We build power drawbars for knee mills: an air wrench is pushed onto the drawbar's hexagon to change a tool, then lifted clear. We need a small air cylinder to move that wrench, made in our own shop.

1. Quantity: 10,000 a year, all alike.
2. Push: at least 230 N anywhere in the travel, on 5.5 bar shop air.
3. Travel: 34 to 42 mm. Less doesn't clear the hexagon; more hits the guard.
4. Air: the machine has one air line and a valve that either feeds or vents it. With the line vented, the rod must go home by itself. The wrench's carriage has its own guide and balance springs, and takes up to 10 N to bring home.
5. Room: everything behind the bracket, air fitting included, stays inside a 32 mm circle. Length behind the bracket is 115 mm at most, without the fitting.
6. Connections, all fixed by existing parts: a 16 mm hole in a 2.3 mm steel bracket, for a 5/8-18 UNF nose and nut; a carriage coupler tapped 5/16-24 UNF, 12.7 mm deep; a 1/8-27 NPT male air fitting. All are fitted with hand spanners.
7. Overpressure: if the regulator fails, the body sees 17 bar. It must hold that with a factor of three on yield.
8. Mass: 250 g at most, as the bracket is thin and shakes with the wrench.
9. Life: one million strokes without service, at 0 to 60 °C, in coolant mist, oil and fine chips.
10. Cost: no more than $16 each at our door, with new tooling under $15,000 in total.
11. Our trade is turning small parts from bar. One fitter must be able to assemble the whole year's quantity.

## Design

**What the wrench asks of the air**

The bore has to give 230 N after the return spring and friction have taken their share. The worst place is full stroke, where the spring pushes back hardest. The return has its worst place at the other end: with the rod home the spring is weakest, and it must still beat 10 N plus seal drag.

Overpressure sets the strength. On the bore chosen below, 17 bar gives 1.7 × 573.4 = 975 N, which pulls the rear end off the tube and the nose out of the bracket.

**Fitting the push inside a 32 mm circle**

| Choice | Option | At the brief's limits | Result |
|---|---|---|---|
| Bore | 7/8 in | 388 mm² × 0.55 = 213 N before any losses | too weak |
| | 1-1/16 in (27.02 mm) | 573 mm² × 0.55 = 315 N | chosen |
| | 1-1/4 in | 31.75 + two 0.78 walls = 33.3 mm | too wide |
| End joints | four M4 tie rods | 27 + 1.6 + 8 = 36.6 mm | too wide |
| | screwed tube, 2 mm stainless wall | about 77 g more, so about 271 g | too heavy |
| | screwed tube, 2 mm aluminium wall | fits, but needs two more threaded joints, cut and locked | loses on cost |
| | tube rolled into grooves | 28.6 mm, no fasteners | chosen |
| Air port | in the side | leaves 1.7 mm for the fitting to stand out | no room |
| | in the rear, on the axis | fitting lies behind the body | chosen |

With a single air line, a spring must return the rod. It goes in the front chamber, round the rod.

**Hiding the spring**

At full stroke the spring is still 27.4 mm long. Between flat faces, with head and piston of the same length, it would make the body about 25 mm longer, or 126 mm. Pockets in the head and piston swallow it, and the body ends at 100.5 mm. The stroke is 38.1 mm.

The spring is 1.3 mm music wire, 15.6 mm outside, with 15 active coils and a free length of 99 mm. Its rate is 80,000 × 1.3⁴ / (8 × 14.3³ × 15) = 0.65 N/mm. Squeezed to 65.5 mm at home it gives 22 N, and at full stroke 47 N. A spring of 1.2 mm wire, 97 mm long, would give only 15 N at home, and leave 5 N for all drag once the carriage has taken its 10 N. With closed ends the spring goes solid at about 23.4 mm, so the coils stay clear.

A free length of 6.9 mean diameters would buckle. A plastic sleeve round the rod and the head's pocket guide it, and leave about 27 mm unguided at home.

Stress, with curvature correction, runs from about 410 to 875 MPa. I estimate a fatigue margin near 1.2 with shot peening and under 0.9 without, so peening is part of the specification.

**Two seams instead of screws**

The tube slides over a spigot on each end piece and butts on a shoulder. A wheel then rolls the 0.78 mm wall 0.8 mm deep into a groove 3.5 mm from the tube's end. The tube runs on past the bead, which stiffens it against being pulled straight. I estimate 7 kN to yield the joint, against the 2.9 kN needed.

Hoop stress in the tube at 17 bar is 1.7 × 13.5 / 0.78 = 29 MPa, and annealed 304 yields at about 205 MPa.

The price is that a rolled joint resists twisting only by friction and can't be opened. The rear cap therefore has its own spanner flats, and a worn unit is replaced.

**Piston, rod and stops**

The piston carries one U-cup with its lips to the rear, and a wear ring. The front chamber breathes through a 2 mm vent with a filter, so the rod needs a bush and a wiper but no pressure seal.

The rod's shoulder seats in a bored socket. A 1/4-28 stud, tightened to 1.5 Nm with sealant, holds it, and the stud's end is then formed over. A lock nut would need several millimetres behind the piston; the formed head stands up only 0.7 mm. Tightening puts 1.5 / (0.2 × 0.00635) = 1,180 N on a 17.6 mm² seat, or 67 MPa. Air at 17 bar adds at most 55 MPa, and 6061-T6 yields at about 276 MPa. At 2.5 Nm the preload would be 112 MPa, and with three times the air load the seat could reach 277 MPa.

A polyurethane ring at each end of the piston takes the stops. The rear ring could seal against the cap and confine the starting air to a 20 mm recess, 55% of the area. Two slots in the piston lead air under it.

**Materials and making at 10,000 a year**

Steel for the head and cap (about 17.8 cm³ together) would add 92 g and bring the unit to 286 g, so they are aluminium. Bar turning suits the shop and spends none of the tooling money on casting dies.

| Piece | Material | Process | What it asks of the shape |
|---|---|---|---|
| Front head, rear cap | aluminium 6061-T6, anodised | turned from bar; cap flats milled | relief behind threads; head's bush seat and spigot cut in one chucking |
| Piston | aluminium 6061-T6 | turned, slots milled | seal grooves, socket and thread in one chucking |
| Tube | stainless steel 304 | drawn tube cut, faced, polished; beads rolled at assembly | even wall; blank cut about 1.6 mm over length for the beads, to be set by test |
| Piston rod | stainless steel 304 | ground, turned, flats milled; end orbit formed | thread relief, square shoulder |
| Return spring | spring steel (music wire) | coiled, peened, phosphated | index 11, closed ends |
| Spring guide | acetal | injection moulded | even wall, 0.5° draft |
| Bumpers (2) | polyurethane | cut on a steel-rule die | flat ring |

Bought: the thin 5/8-18 nut, an oil-filled bronze bush 5/16 × 3/8 × 1/2 in, the NBR U-cup and O-ring, a split PTFE wear ring, a sintered bronze filter plug 4 × 3 mm, and for the wiper a rubber-covered shaft seal 8 × 12 × 3 mm without a garter spring, its lip to the front. Only the guide needs a mould.

**Closing it up in one pass**

1. Press the filter into the head's vent, and the bush into the head from inside. Slide the tube onto the head and drop in the spring.
2. Screw the rod into the piston and form its end, before any soft part is near.
3. Fit the U-cup, wear ring, bumpers and guide.
4. Push piston and rod in from the rear, U-cup heel first.
5. Fit the O-ring to the cap and press the cap home against the spring.
6. Roll both beads and leak test. Slide the wiper over a thimble on the rod's thread, press it into the nose, and run on the nut.

**Against the brief**

| Need | Verdict |
|---|---|
| 1. 10,000 a year | processes chosen for it; output to be tested |
| 2. Push 230 N | not shown: 315 − 47 spring − 25 allowed for friction − 5 allowed for the wiper = 238 N at full stroke, but the 8 N to spare rests on the two allowances. Drag must be measured from 0 to 60 °C; above 38 N in all, U-cup or wiper must change |
| 3. Travel 34 to 42 mm | met: 38.1 mm |
| 4. Return against 10 N | to be tested: the spring's 22 N at home leaves 12 N for all drag, though the push allows 30 N under pressure. If the vented drag is over 12 N, seals that drag less are needed, as a stronger spring would cost push |
| 5. 32 mm circle, 115 mm long | met: 28.6 mm and 100.5 mm; a straight fitting lies within the circle |
| 6. Connections | met: 5/8-18, 5/16-24 and 1/8 NPT; the nut ends 10.2 mm along a 15.7 mm nose. To be tested: the head has no flats, so friction on the bracket must hold it while the nut is tightened; if it slips, the head needs flats |
| 7. 17 bar, factor 3 | tube met; nose: 3 × 975 N on the 83 mm² left at its relief is 35 MPa against 276, but the nut's preload adds to it, so a tightening torque must be set; rod's seat met by calculation, as preload plus three times the air load reaches 67 + 3 × 55 = 232 MPa against 276, and to be tested at three times 975 N; rolled joints to be tested |
| 8. Mass 250 g | met: 194 g |
| 9. A million strokes, 0 to 60 °C, mist | not met until filter and wiper have run a million strokes in mist and chips without clearing; the rest to be tested, the peened spring first |
| 10. $16, tooling $15,000 | not costed: bought parts, machine time and tooling must be priced before release; rolled joints, bar turning, bought small parts and a single mould serve it |
| 11. One fitter | to be tested; about 9 minutes a unit are available |

These weak spots stay open:

- **Side load.** At full stroke the rod's tip is 68 mm ahead of the bush's centre, and the two guides are only 32 mm apart. A side load at the tip reaches the bush three times over, so the carriage's own guide is essential.
- **The vent.** It draws in air on each return, and mist with it. A sintered filter plug, flush with the body, therefore closes it. It must be left uncovered and turned away from the spray, and tested for clogging over a million strokes in mist, as a clogged filter slows the return and holds back the push: 0.15 bar in the front chamber uses up the 8 N to spare. The brief allows no service, so a filter that clogs must give way to a larger one.
- **The wiper.** On a bare rod fine chips would reach the bush. The bush leaves only 1.5 mm ahead of it in a 12.7 mm nose, so nose and rod are both longer by the wiper's 3 mm. Its drag comes out of the 12 N left for the return, and the push has only 238 − 230 = 8 N to spare. Should chips get past it, a wiper made for sliding rods must replace it.
- **The fitting.** It must be tightened against the cap's flats, never against the body.

The cylinder can't be released before the tests named here are passed and its cost is known.

design.py (build123d, millimetres) builds the pieces and their assembly, and ends with product, the parts list, where each made piece names the folder of its shop programs. Its other words: bodies: what moves as one, the first standing still; joins: how the copies of a body hold; joints: a tree, each at 0 in the pose drawn; flexible: thin and springy; stops: copies that meet at the end of a range; springs: their two ends; order: each copy with the way it comes from, and how far; show: about six seconds of the product at work; stands: false if it is held, hung or bolted down; mounted: what a wall, door or bench holds; set: formed after fitting; comes_out: pulls right out; part_of: the larger machine; yearly: how many are made in a year; spec: the ratings, loads, sizes and flows of such a product.

FILE: design.py
"""Nose-mounted round-body air cylinder, 1-1/16 in bore, 1-1/2 in stroke, spring return.

Each piece is built along its own Z. In the product the axis lies along Y, with the
mounting shoulder at y = 0 and the rod, retracted, pointing to -Y.
"""
from math import cos, pi, radians, tan

from build123d import *


INCH = 25.4

# Body
BODY_D, BODY_L = 1.125 * INCH, 100.5
BORE = 27.02  # 1-1/16 in, as polished
WALL = (BODY_D - BORE) / 2
STROKE = 1.5 * INCH
HEAD_L, CAP_L, END_CHAMFER = 9, 6.5, 1.1  # head and cap outside the tube
TUBE_L = BODY_L - HEAD_L - CAP_L
SPIGOT_D = BORE - 0.06  # slides into the tube once anodised
LEAD_L, LEAD = 1.2, 0.4  # lead-in on each spigot, for the bush and for the spring
MOUTH_L, MOUTH = 1.5, 0.45  # lead-in for the seals in each tube end

# The two seams are beads: a wheel rolls the tube's full wall into a groove of each spigot
BEAD_Z = 3.5  # the tube runs on past the bead and butts flush on its shoulder
BEAD_DEPTH, BEAD_FLANK, WHEEL_TIP = 0.8, 60, 0.4  # the bead's corner radii are left off
ROLL_FLOOR = WHEEL_TIP + 2 * WALL * tan(radians(BEAD_FLANK / 2))  # the groove lies one wall off the wheel

# Front head: the nose is 5/8-18 UNF, for a 16 mm bracket hole
WIPER_D, WIPER_SEAT_D, WIPER_L = 12.05, 12, 3  # pressed into the nose's front, which is longer by its width
WIPER_CASE, WIPER_LIP, WIPER_GRIP = 0.8, 0.5, 0.1  # its wall, its lip, and the lip's squeeze on the rod
NOSE_D, NOSE_PITCH, NOSE_L, NOSE_CHAMFER = 0.625 * INCH, INCH / 18, 0.5 * INCH + WIPER_L, 1
NOSE_CUT_D = 15.78  # class 2A once anodised
PILOT_D, PILOT_L = 15.85, 1.5  # centres the head in the bracket
NOSE_RELIEF_D, NOSE_RELIEF_W = 14, 2.2
LIP_D, LIP_L = 8.2, 1  # keeps the bush from coming out at the front
VENT_D, VENT_Y = 2, 6  # breather on the underside
FILTER_D, FILTER_SEAT_D, FILTER_L, FILTER_SINK = 4.03, 4, 3, 0.2  # sintered plug in the vent, just within the body's curve
POCKET_D, POCKET_Y = 16.5, 3.5  # spring pocket, and its floor behind the shoulder

# Rear cap: the port is 1/8-27 NPT (ASME B1.20.1), with its gauge plane in the rear face
CAP_FLATS, CAP_FLATS_L = 0.875 * INCH, 5.5  # for a 7/8 in spanner
CAP_SPIGOT = 12
PORT_TAPER, PORT_PITCH, PORT_L = 1 / 16, INCH / 27, 8.5  # axial inlet
PORT_E1 = 9.5  # pitch diameter at the face, 9.489 once anodised
PORT_HEIGHT = 0.65  # thread height, near the least that the standard allows (0.634 to 0.753)
PORT_D, PORT_DRILL = PORT_E1 + PORT_HEIGHT, PORT_E1 - PORT_HEIGHT
PORT_RELIEF_D, PORT_RELIEF_W = 9.8, 2.5  # the thread is full to its end
THROAT_D = 4
ORING_D, ORING_CORD = 24, 1.5
ORING_FLOOR_D, ORING_GROOVE_W, ORING_Z = 24.6, 2.1, 8

# Piston rod: its end is 5/16-24 UNF, its flats take a 1/4 in spanner
ROD_D, ROD_PITCH, ROD_THREAD_L, ROD_CHAMFER = 7.92, INCH / 24, 0.5 * INCH, 0.7
ROD_FLATS, ROD_FLATS_L = 0.25 * INCH, 0.25 * INCH
STUD_D, STUD_PITCH = 0.25 * INCH, INCH / 28  # 1/4-28 UNF into the piston, sealed and tightened to 1.5 Nm
STUD_RELIEF_D, STUD_RELIEF_W = 5.1, 1.5
RIVET_D, RIVET_CROWN = 7.6, 0.7  # the stud's end is orbit formed into the piston's countersink
RIVET_SINK = (RIVET_D - STUD_D) / 2
RIVET = [(STUD_D / 2, -RIVET_SINK), (RIVET_D / 2, 0), (RIVET_D / 2 - RIVET_CROWN, RIVET_CROWN), (0, RIVET_CROWN)]

# Mounting nut, 5/8-18 UNF
NUT_FLATS, NUT_T, NUT_SINK = 15 / 16 * INCH, 5 / 16 * INCH, 0.5
NUT_GAP = 2.3  # left for the bracket
NUT_CORNERS = NUT_FLATS / cos(radians(30))
NUT_CHAMFER = (NUT_CORNERS - NUT_FLATS) / 2 * tan(radians(30))

# Piston and what it carries; Z runs from its front face to the rear
PISTON_D, PISTON_L, PISTON_POCKET, PISTON_CHAMFER = 26.6, 20, 10, 0.3
SOCKET_D, SOCKET_L = 7.95, 3  # centres the rod's ground shank, whose shoulder seats on its floor
UNDERCUT_D, UNDERCUT_L = 8.5, 0.7  # clears the shoulder's sharp edge
BOSS_D, BOSS_L, NECK_D, NECK_W = 19.4, 3.2, 18.4, 2.2  # a bumper snaps over the boss at each end
SLOT_W, SLOT_DEPTH, SLOT_CENTRES = 3, 4, 15  # two slots take a pin spanner and lead air under the bumper
CUP_D, CUP_H, CUP_GROOVE_W, CUP_Z = 20.6, 3.2, 4, 13.5  # U-cup 13/16 x 1-1/16 x 1/8 in
CUP_FLARE, CUP_LIP = 0.3, 0.6  # only its lips press on bore and groove
CUP_HEEL, CUP_RELIEF, CUP_ROOT = 1.2, 0.2, 0.9  # the heel stands clear of both
BAND_T, BAND_W, BAND_GAP = INCH / 16, INCH / 4, 1.5  # wear ring
BAND_D, BAND_GROOVE_W, BAND_Z = 23.7, 6.5, 2.5

# Sleeve bush 5/16 x 3/8 x 1/2 in, pressed in on a mandrel that sizes its bore
BUSH_BORE, BUSH_D, BUSH_L, BUSH_SEAT_D = 7.97, 9.58, 0.5 * INCH, 9.53
SEAT_DRILL, SEAT_RUN_OUT = 9.4, 0.5  # the seat is reamed to this much short of the lip

# Bumpers
BUMPER_D, BUMPER_BORE, BUMPER_T = 25.5, 18.1, 2  # stretched on the piston's necks
RECESS_D, RECESS_DEPTH = 20, 3  # room for the piston's bosses in head and cap

SPRING_D, SPRING_WIRE, SPRING_COILS, SPRING_FREE = 15.6, 1.3, 15, 99
GUIDE_D, GUIDE_BORE, GUIDE_L, GUIDE_DRAFT = 12.4, 8.6, 26, 0.5  # sleeve that keeps it from buckling
FLANGE_D, FLANGE_T = 16.2, 1  # the spring holds the sleeve in the piston by this flange

# Places along the axis
AXIS_Z = BODY_D / 2
BUSH_Y = WIPER_L + LIP_L + SEAT_RUN_OUT - NOSE_L
CAP_Y = BODY_L - CAP_L
CAP_FACE_Y = CAP_Y - CAP_SPIGOT
PISTON_Y = CAP_FACE_Y - BUMPER_T - PISTON_L
HEAD_FACE_Y = PISTON_Y - BUMPER_T - STROKE
HEAD_SPIGOT = HEAD_FACE_Y - HEAD_L
TIP_Y = -NOSE_L - ROD_FLATS_L - ROD_THREAD_L
HUB_Z, HUB_END = PISTON_POCKET + SOCKET_L, PISTON_L + BOSS_L  # the piston's thread
ROD_L, STUD_L = PISTON_Y + HUB_Z - TIP_Y, HUB_END - HUB_Z  # tip to shoulder, shoulder to the piston's rear
SPRING_L = PISTON_Y + PISTON_POCKET - FLANGE_T - POCKET_Y

UP = (Align.CENTER, Align.CENTER, Align.MIN)
DOWN = (Align.CENTER, Align.CENTER, Align.MAX)


def bead(r, floor):
    """Half section (r, z) of a bead or its groove, sunk from radius r; z = 0 is the tube's end."""
    half = floor / 2 + BEAD_DEPTH / tan(radians(BEAD_FLANK))
    return [(r, BEAD_Z - half), (r - BEAD_DEPTH, BEAD_Z - floor / 2), (r - BEAD_DEPTH, BEAD_Z + floor / 2), (r, BEAD_Z + half)]


def spigot(length):
    """Half section (r, z) of a spigot from the tube's shoulder on: seat, lead-in, face."""
    return [(BODY_D / 2, 0), (SPIGOT_D / 2, 0), (SPIGOT_D / 2, length - LEAD_L), (SPIGOT_D / 2 - LEAD, length), (0, length)]


def make_tube(length=TUBE_L, rolled=True):
    """Stainless barrel with a bead rolled in near each end."""
    inside, outside = (bead(BORE / 2, ROLL_FLOOR), bead(BODY_D / 2, WHEEL_TIP)) if rolled else ([], [])
    end = [*reversed(inside), (BORE / 2, MOUTH_L), (BORE / 2 + MOUTH, 0), (BODY_D / 2, 0), *outside]
    with BuildPart() as tube:
        with BuildSketch(Plane.XZ):
            Polygon(*end, *[(r, length - z) for r, z in reversed(end)], align=None)
        revolve(axis=Axis.Z)
    return tube.part


def make_front_head():
    """Threaded nose, flange and spigot; z = 0 is the mounting shoulder."""
    relief_z = -PILOT_L - NOSE_RELIEF_W
    with BuildPart() as head:
        with BuildSketch(Plane.XZ):
            Polygon((0, -NOSE_L), (NOSE_D / 2 - NOSE_CHAMFER, -NOSE_L), (NOSE_D / 2, NOSE_CHAMFER - NOSE_L),
                    (NOSE_D / 2, relief_z), (NOSE_RELIEF_D / 2, relief_z), (NOSE_RELIEF_D / 2, -PILOT_L),
                    (PILOT_D / 2, -PILOT_L), (PILOT_D / 2, 0), (BODY_D / 2 - END_CHAMFER, 0), (BODY_D / 2, END_CHAMFER),
                    *[(r, HEAD_L + z) for r, z in spigot(HEAD_SPIGOT)], align=None)
            Polygon(*[(r, HEAD_L + z) for r, z in bead(BORE / 2, ROLL_FLOOR)], align=None, mode=Mode.SUBTRACT)
        revolve(axis=Axis.Z)
        with Locations((0, 0, HEAD_FACE_Y)):
            CounterBoreHole(LIP_D / 2, SEAT_DRILL / 2, HEAD_FACE_Y + NOSE_L - WIPER_L - LIP_L)
            Cylinder(RECESS_D / 2, RECESS_DEPTH, align=DOWN, mode=Mode.SUBTRACT)
        for d, mouth, floor in (POCKET_D, HEAD_FACE_Y - RECESS_DEPTH, POCKET_Y), (BUSH_SEAT_D, POCKET_Y, BUSH_Y):
            with Locations((0, 0, mouth)):
                Cylinder(d / 2, mouth - floor, align=DOWN, mode=Mode.SUBTRACT)
                Cone(d / 2, d / 2 + LEAD, LEAD_L, align=DOWN, mode=Mode.SUBTRACT)
        with Locations((0, 0, -NOSE_L)):
            Cylinder(WIPER_SEAT_D / 2, WIPER_L, align=UP, mode=Mode.SUBTRACT)
        for d, floor in (VENT_D, 0), (FILTER_SEAT_D, AXIS_Z - FILTER_SINK - FILTER_L):
            with BuildSketch(Plane.XZ.offset(-floor)), Locations((0, VENT_Y)):
                Circle(d / 2)
            extrude(amount=-BODY_D, mode=Mode.SUBTRACT)
    return head.part


def make_rear_cap():
    """Spigot with roll and O-ring grooves, axial taper port and two spanner flats; z = 0 is the tube's shoulder."""
    point = PORT_DRILL / 2 / tan(radians(70))
    with BuildPart() as cap:
        with BuildSketch(Plane.XZ):
            Polygon((0, -CAP_L), (BODY_D / 2 - END_CHAMFER, -CAP_L), (BODY_D / 2, END_CHAMFER - CAP_L),
                    *spigot(CAP_SPIGOT), align=None)
            Polygon(*bead(BORE / 2, ROLL_FLOOR), align=None, mode=Mode.SUBTRACT)
            with Locations((ORING_FLOOR_D / 2, ORING_Z)):
                Rectangle(BORE, ORING_GROOVE_W, align=(Align.MIN, Align.CENTER), mode=Mode.SUBTRACT)
        revolve(axis=Axis.Z)
        Hole(THROAT_D / 2)
        with Locations((0, 0, -CAP_L)):
            Cone(PORT_D / 2, (PORT_D - PORT_TAPER * PORT_L) / 2, PORT_L, align=UP, mode=Mode.SUBTRACT)
        with Locations((0, 0, PORT_L + PORT_RELIEF_W - CAP_L)):
            Cylinder(PORT_RELIEF_D / 2, PORT_RELIEF_W, align=DOWN, mode=Mode.SUBTRACT)
            Cone(PORT_DRILL / 2, 0, point, align=UP, mode=Mode.SUBTRACT)
        with Locations((0, 0, CAP_SPIGOT)):
            Cylinder(RECESS_D / 2, RECESS_DEPTH, align=DOWN, mode=Mode.SUBTRACT)
        with BuildSketch(Plane.XY.offset(-CAP_L)):
            Rectangle(2 * BODY_D, 2 * BODY_D)
            Rectangle(2 * BODY_D, CAP_FLATS, mode=Mode.SUBTRACT)
        extrude(amount=CAP_FLATS_L, mode=Mode.SUBTRACT)
    return cap.part


def make_piston_rod(tail=RIVET):
    """Load thread, spanner flats, ground shank and the piston's stud with its formed head; z = 0 is the tip."""
    relief_z = ROD_L + STUD_RELIEF_W
    with BuildPart() as rod:
        with BuildSketch(Plane.XZ):
            Polygon((0, 0), (ROD_D / 2 - ROD_CHAMFER, 0), (ROD_D / 2, ROD_CHAMFER), (ROD_D / 2, ROD_L),
                    (STUD_RELIEF_D / 2, ROD_L), (STUD_RELIEF_D / 2, relief_z), (STUD_D / 2, relief_z),
                    *[(r, ROD_L + STUD_L + z) for r, z in tail], align=None)
        revolve(axis=Axis.Z)
        with BuildSketch(Plane.XY.offset(ROD_THREAD_L)):
            Rectangle(2 * ROD_D, 2 * ROD_D)
            Rectangle(2 * ROD_D, ROD_FLATS, mode=Mode.SUBTRACT)
        extrude(amount=ROD_FLATS_L, mode=Mode.SUBTRACT)
    return rod.part


def make_piston():
    """Grooves for wear ring, U-cup and bumpers; spring pocket and rod socket in front, tapped hub and slots behind."""
    with BuildPart() as piston:
        for d, z, length in (PISTON_D, 0, PISTON_L), (BOSS_D, -BOSS_L, PISTON_L + 2 * BOSS_L):
            with Locations((0, 0, z)):
                Cylinder(d / 2, length, align=UP)
            rims = piston.edges().filter_by(GeomType.CIRCLE).sort_by(Axis.Z)
            chamfer([rims[0], rims[-1]], PISTON_CHAMFER)
        with BuildSketch(Plane.XZ):
            for d, z, width in ((BAND_D, BAND_Z, BAND_GROOVE_W), (CUP_D, CUP_Z, CUP_GROOVE_W),
                                (NECK_D, -NECK_W, NECK_W), (NECK_D, PISTON_L, NECK_W)):
                with Locations((d / 2, z)):
                    Rectangle(PISTON_D, width, align=Align.MIN)
        revolve(axis=Axis.Z, mode=Mode.SUBTRACT)
        with Locations((0, 0, -BOSS_L)):
            Cone(POCKET_D / 2 + LEAD, POCKET_D / 2, LEAD_L, align=UP, mode=Mode.SUBTRACT)
            for d, floor in (POCKET_D, PISTON_POCKET), (SOCKET_D, HUB_Z):
                Cylinder(d / 2, BOSS_L + floor, align=UP, mode=Mode.SUBTRACT)
        with Locations((0, 0, HUB_Z)):
            Cone(SOCKET_D / 2, UNDERCUT_D / 2, UNDERCUT_L, align=DOWN, mode=Mode.SUBTRACT)
        with Locations((0, 0, HUB_END)):
            CounterSinkHole(STUD_D / 2, RIVET_D / 2, counter_sink_angle=90)
        with BuildSketch(Plane.XY.offset(HUB_END)), PolarLocations((SLOT_CENTRES + PISTON_D) / 2, 2):
            SlotCenterToCenter(PISTON_D, SLOT_W)
        extrude(amount=-SLOT_DEPTH, mode=Mode.SUBTRACT)
    return piston.part


def make_spring_guide():
    """Flanged sleeve round the rod, drafted inside and out, with a lead-in for the coils; z = 0 is the flange's back."""
    draft = GUIDE_L * tan(radians(GUIDE_DRAFT))
    with BuildPart() as guide:
        with BuildSketch(Plane.XZ):
            Polygon((GUIDE_BORE / 2, 0), (FLANGE_D / 2, 0), (FLANGE_D / 2, FLANGE_T), (GUIDE_D / 2, FLANGE_T),
                    (GUIDE_D / 2 - draft, GUIDE_L - LEAD_L), (GUIDE_D / 2 - draft - LEAD, GUIDE_L),
                    (GUIDE_BORE / 2 - draft, GUIDE_L), align=None)
        revolve(axis=Axis.Z)
    return guide.part


def make_mounting_nut():
    """Thin hexagon; on both faces the thread is countersunk and the corners are chamfered at 30 degrees."""
    face = [(NOSE_D / 2, NUT_SINK), (NOSE_D / 2 + NUT_SINK, 0), (NUT_FLATS / 2, 0), (NUT_CORNERS / 2, NUT_CHAMFER)]
    with BuildPart() as nut:
        with BuildSketch():
            RegularPolygon(NUT_CORNERS / 2, 6)
        extrude(amount=NUT_T)
        with BuildSketch(Plane.XZ):
            Polygon(*face, *[(r, NUT_T - z) for r, z in reversed(face)], align=None)
        revolve(axis=Axis.Z, mode=Mode.INTERSECT)
    return nut.part


def ring(outer, inner, length):
    with BuildPart() as part:
        with BuildSketch():
            Circle(outer / 2)
            Circle(inner / 2, mode=Mode.SUBTRACT)
        extrude(amount=length)
    return part.part


def make_bumper():
    return ring(BUMPER_D, BUMPER_BORE, BUMPER_T)


def make_return_spring():
    return ring(SPRING_D, SPRING_D - 2 * SPRING_WIRE, SPRING_L)


def make_rod_bush():
    return ring(BUSH_D, BUSH_BORE, BUSH_L)


def make_rod_wiper():
    """Cased ring with its lip, as moulded, to the front; z = 0 is the nose's front face."""
    case, rod = WIPER_D / 2, ROD_D / 2
    with BuildPart() as wiper:
        with BuildSketch(Plane.XZ):
            Polygon((case, 0), (case, WIPER_L), (rod + WIPER_LIP, WIPER_L), (rod - WIPER_GRIP, WIPER_CASE),
                    (rod - WIPER_GRIP + WIPER_LIP, WIPER_CASE), (rod + 2 * WIPER_LIP, WIPER_L - WIPER_CASE),
                    (case - WIPER_CASE, WIPER_L - WIPER_CASE), (case - WIPER_CASE, 0), align=None)
        revolve(axis=Axis.Z)
    return wiper.part


def make_vent_filter():
    with BuildPart() as plug:
        Cylinder(FILTER_D / 2, FILTER_L, align=UP)
    return plug.part


def make_wear_ring():
    with BuildPart() as band:
        add(ring(BAND_D + 2 * BAND_T, BAND_D, BAND_W))
        Box(BORE, BAND_GAP, BAND_W, align=(Align.MIN, Align.CENTER, Align.MIN), mode=Mode.SUBTRACT)
    return band.part


def make_piston_seal():
    """U-cup with its heel on z = 0 and its lips, as moulded, toward the pressure."""
    middle, half = (BORE + CUP_D) / 4, (BORE - CUP_D) / 4
    side = [(half - CUP_RELIEF, 0), (half - CUP_RELIEF, CUP_HEEL), (half + CUP_FLARE, CUP_H),
            (half + CUP_FLARE - CUP_LIP, CUP_H), (half - CUP_RELIEF - CUP_ROOT, CUP_HEEL)]
    with BuildPart() as cup:
        with BuildSketch(Plane.XZ):
            Polygon(*[(middle + x, z) for x, z in side], *[(middle - x, z) for x, z in reversed(side)], align=None)
        revolve(axis=Axis.Z)
    return cup.part


def make_cap_o_ring():
    with BuildPart() as o_ring:
        Torus((ORING_D + ORING_CORD) / 2, ORING_CORD / 2)
    return o_ring.part


def at(y, way=1):
    """On the cylinder's axis, with the piece's Z to the rear (1) or to the front (-1)."""
    return Location((0, y, AXIS_Z), (-90 * way, 0, 0))


if __name__ == "__main__":
    bumper = make_bumper()
    assembly = Compound(children=[
        at(0) * make_front_head(),  # Front head-1
        at(HEAD_L) * make_tube(),  # Tube-1
        at(CAP_Y, -1) * make_rear_cap(),  # Rear cap-1
        at(CAP_Y - ORING_Z) * make_cap_o_ring(),  # Cap O-ring-1
        at(BUSH_Y) * make_rod_bush(),  # Rod bush-1
        at(-NOSE_L) * make_rod_wiper(),  # Rod wiper-1
        Location((0, VENT_Y, FILTER_SINK)) * make_vent_filter(),  # Vent filter-1
        at(POCKET_Y) * make_return_spring(),  # Return spring-1
        at(TIP_Y) * make_piston_rod(),  # Piston rod-1
        at(PISTON_Y) * make_piston(),  # Piston-1
        at(PISTON_Y + CUP_Z) * make_piston_seal(),  # Piston seal-1
        at(PISTON_Y + BAND_Z) * make_wear_ring(),  # Wear ring-1
        at(PISTON_Y - BUMPER_T) * bumper,  # Bumper-1
        at(PISTON_Y + PISTON_L) * bumper,  # Bumper-2
        at(PISTON_Y + PISTON_POCKET, -1) * make_spring_guide(),  # Spring guide-1
        at(-NUT_GAP, -1) * Rot(Z=30) * make_mounting_nut(),  # Mounting nut-1
    ])


def thread(male, d, pitch, z0, z1):
    return {"male": male, "d": d, "pitch": pitch, "from": [0, 0, z0], "to": [0, 0, z1]}


FRONT, REAR = [0, -1, 0], [0, 1, 0]
WORKING_BAR, RATED_BAR, AREA = 5.5, 17, pi * BORE**2 / 4

product = {
    "name": "Nose-mounted air cylinder, spring return",
    "yearly": 10000,
    "part_of": "knee mill power drawbar",
    "stands": False,
    "mounted": ["Front head-1"],  # the nut clamps it to the machine's bracket, which is not drawn
    "pieces": {
        "Front head": {"folder": "front_head", "material": "aluminium 6061-T6", "finish": "#6c6e71 anodised aluminium",
                       "threads": [thread(True, NOSE_D, NOSE_PITCH, -NOSE_L, -PILOT_L - NOSE_RELIEF_W)]},
        "Tube": {"folder": "tube", "material": "stainless steel 304", "finish": "#6c6e71 stainless steel", "set": True},
        "Rear cap": {"folder": "rear_cap", "material": "aluminium 6061-T6", "finish": "#6c6e71 anodised aluminium",
                     "threads": [thread(False, PORT_D, PORT_PITCH, -CAP_L, PORT_L - CAP_L)]},
        "Piston rod": {"folder": "piston_rod", "material": "stainless steel 304", "finish": "stainless steel", "set": True,
                       "threads": [thread(True, ROD_D, ROD_PITCH, 0, ROD_THREAD_L),
                                   thread(True, STUD_D, STUD_PITCH, ROD_L + STUD_RELIEF_W, ROD_L + STUD_L - RIVET_SINK)]},
        "Piston": {"folder": "piston", "material": "aluminium 6061-T6", "finish": "aluminium",
                   "threads": [thread(False, STUD_D, STUD_PITCH, HUB_Z, HUB_END - RIVET_SINK)]},
        "Spring guide": {"folder": "spring_guide", "material": "acetal (POM)", "finish": "white plastic"},
        "Return spring": {"folder": "return_spring", "material": "spring steel", "finish": "phosphated steel"},  # peened music wire
        "Bumper": {"folder": "bumper", "material": "rubber PU", "finish": "#b9ae6e rubber"},
        "Mounting nut": {"bought": "thin hexagon nut 5/8-18 UNF-2B, 15/16 in across flats, zinc plated",
                         "material": "cold-heading steel C10C", "finish": "zinc steel",
                         "threads": [thread(False, NOSE_D, NOSE_PITCH, 0, NUT_T)]},
        "Rod bush": {"bought": "oil-filled sleeve bush 5/16 x 3/8 x 1/2 in", "material": "sintered bronze", "finish": "bronze"},
        "Rod wiper": {"bought": "shaft seal NBR 8 x 12 x 3 mm, rubber-covered case, no garter spring",
                      "material": "rubber NBR", "finish": "black rubber"},
        "Vent filter": {"bought": "sintered filter plug 4 x 3 mm", "material": "sintered bronze", "finish": "bronze"},
        "Piston seal": {"bought": "U-cup seal NBR 13/16 x 1-1/16 x 1/8 in", "material": "rubber NBR", "finish": "black rubber"},
        "Wear ring": {"bought": "split wear ring 1-1/16 x 1/16 x 1/4 in", "material": "PTFE", "finish": "white plastic",
                      "flexible": True},  # a filled grade of PTFE
        "Cap O-ring": {"bought": f"ORING {ORING_D}x{ORING_CORD}", "material": "rubber NBR", "finish": "black rubber"},
    },
    "bodies": {"barrel": ["Front head-1", "Tube-1", "Rear cap-1"],
               "ram": ["Piston rod-1", "Piston-1", "Piston seal-1", "Wear ring-1", "Bumper-1", "Bumper-2", "Spring guide-1"],
               "nut": ["Mounting nut-1"]},
    "joins": [["Tube-1", "Front head-1", "crimp"], ["Tube-1", "Rear cap-1", "crimp"],  # rolled into the grooves
              ["Rod bush-1", "Front head-1", "press"],
              ["Rod wiper-1", "Front head-1", "press"], ["Vent filter-1", "Front head-1", "press"],
              ["Bumper-1", "Piston-1", "snap"], ["Bumper-2", "Piston-1", "snap"],
              ["Piston rod-1", "Piston-1", "glue"],  # anaerobic sealant in socket and thread
              ["Piston rod-1", "Piston-1", "stake"]],
    "joints": [{"name": "stroke", "type": "turn-slide", "on": "barrel", "moves": "ram",
                "at": [0, 0, AXIS_Z], "axis": FRONT, "range": [0, STROKE]},
               {"name": "nut", "type": "screw", "on": "barrel", "moves": "nut", "at": [0, 0, AXIS_Z], "axis": FRONT,
                "pitch": NOSE_PITCH, "comes_out": True,  # its crests, which are not drawn, stop on the pilot
                "range": [round(360 * (y - NUT_GAP) / NOSE_PITCH) for y in (PILOT_L - NUT_SINK, NOSE_L)]}],
    "stops": [{"joint": "stroke.slide", "at": 0, "between": ["Bumper-2", "Rear cap-1"]},
              {"joint": "stroke.slide", "at": STROKE, "between": ["Bumper-1", "Front head-1"]}],
    "springs": [{"copy": "Return spring-1", "from": ["barrel", [0, POCKET_Y, AXIS_Z]],
                 "to": ["ram", [0, POCKET_Y + SPRING_L, AXIS_Z]]}],
    "order": [
        {"put": ["Front head-1"]},
        {"put": ["Vent filter-1"], "from": [0, 0, -1], "travel": 10},
        {"put": ["Rod bush-1"], "from": REAR, "travel": 40},
        {"put": ["Tube-1"], "from": REAR, "travel": 15},  # still straight: both beads are rolled once the cap is in
        {"put": ["Return spring-1"], "from": REAR, "travel": 95},
        {"group": "ram", "steps": [
            {"put": ["Piston-1"]},
            {"put": ["Piston rod-1"], "from": FRONT, "travel": 30},  # tightened and formed before the soft pieces go on
            {"put": ["Piston seal-1"], "from": FRONT, "travel": 115},
            {"put": ["Wear ring-1"], "from": FRONT, "travel": 110},
            {"put": ["Bumper-1"], "from": FRONT, "travel": 100},
            {"put": ["Bumper-2"], "from": REAR, "travel": 10},
            {"put": ["Spring guide-1"], "from": FRONT, "travel": 110}]},
        {"put": ["@ram"], "from": REAR, "travel": 135},  # the U-cup enters heel first
        {"group": "cap", "steps": [
            {"put": ["Rear cap-1"]},
            {"put": ["Cap O-ring-1"], "from": FRONT, "travel": 10}]},
        {"put": ["@cap"], "from": REAR, "travel": 20},
        {"put": ["Rod wiper-1"], "from": FRONT, "travel": 30},  # over a thimble on the rod's thread
        {"put": ["Mounting nut-1"], "from": FRONT, "travel": 40},
    ],
    "show": [{"move": {"stroke.slide": STROKE}, "seconds": 1}, {"move": {"stroke.slide": STROKE}, "seconds": 0.6},
             {"move": {"stroke.slide": 0}, "seconds": 1.4}] * 2,
    "spec": {
        "size": [BODY_L - TIP_Y, BODY_D, BODY_D],
        "grams": 194,
        "mates": [["Front head-1", "5/8-18"], ["Piston rod-1", "5/16-24"], ["Rear cap-1", "1/8 NPT"]],
        "work": [{"drive": "stroke.slide", "by": "fluid", "out": "stroke.slide", "travel": STROKE,
                  "newtons": 238, "rated": round(WORKING_BAR / 10 * AREA)}],
        "loads": [{"in": "Tube-1", "bar": RATED_BAR}, {"joint": "stroke.slide", "newtons": round(RATED_BAR / 10 * AREA)}],
        "flows": [{"of": "air", "bar": RATED_BAR, "bore": THROAT_D,  # from the port to the piston's rear face
                   "in": [0, BODY_L - 2, AXIS_Z], "out": [0, CAP_FACE_Y + RECESS_DEPTH, AXIS_Z]},
                  {"of": "air", "bar": 0, "bore": VENT_D,  # from the spring chamber to the vent's filter, which is porous
                   "in": [BUMPER_D / 2, PISTON_Y - STROKE / 2, AXIS_Z], "out": [0, VENT_Y, FILTER_SINK + FILTER_L + VENT_D]}],
    },
}
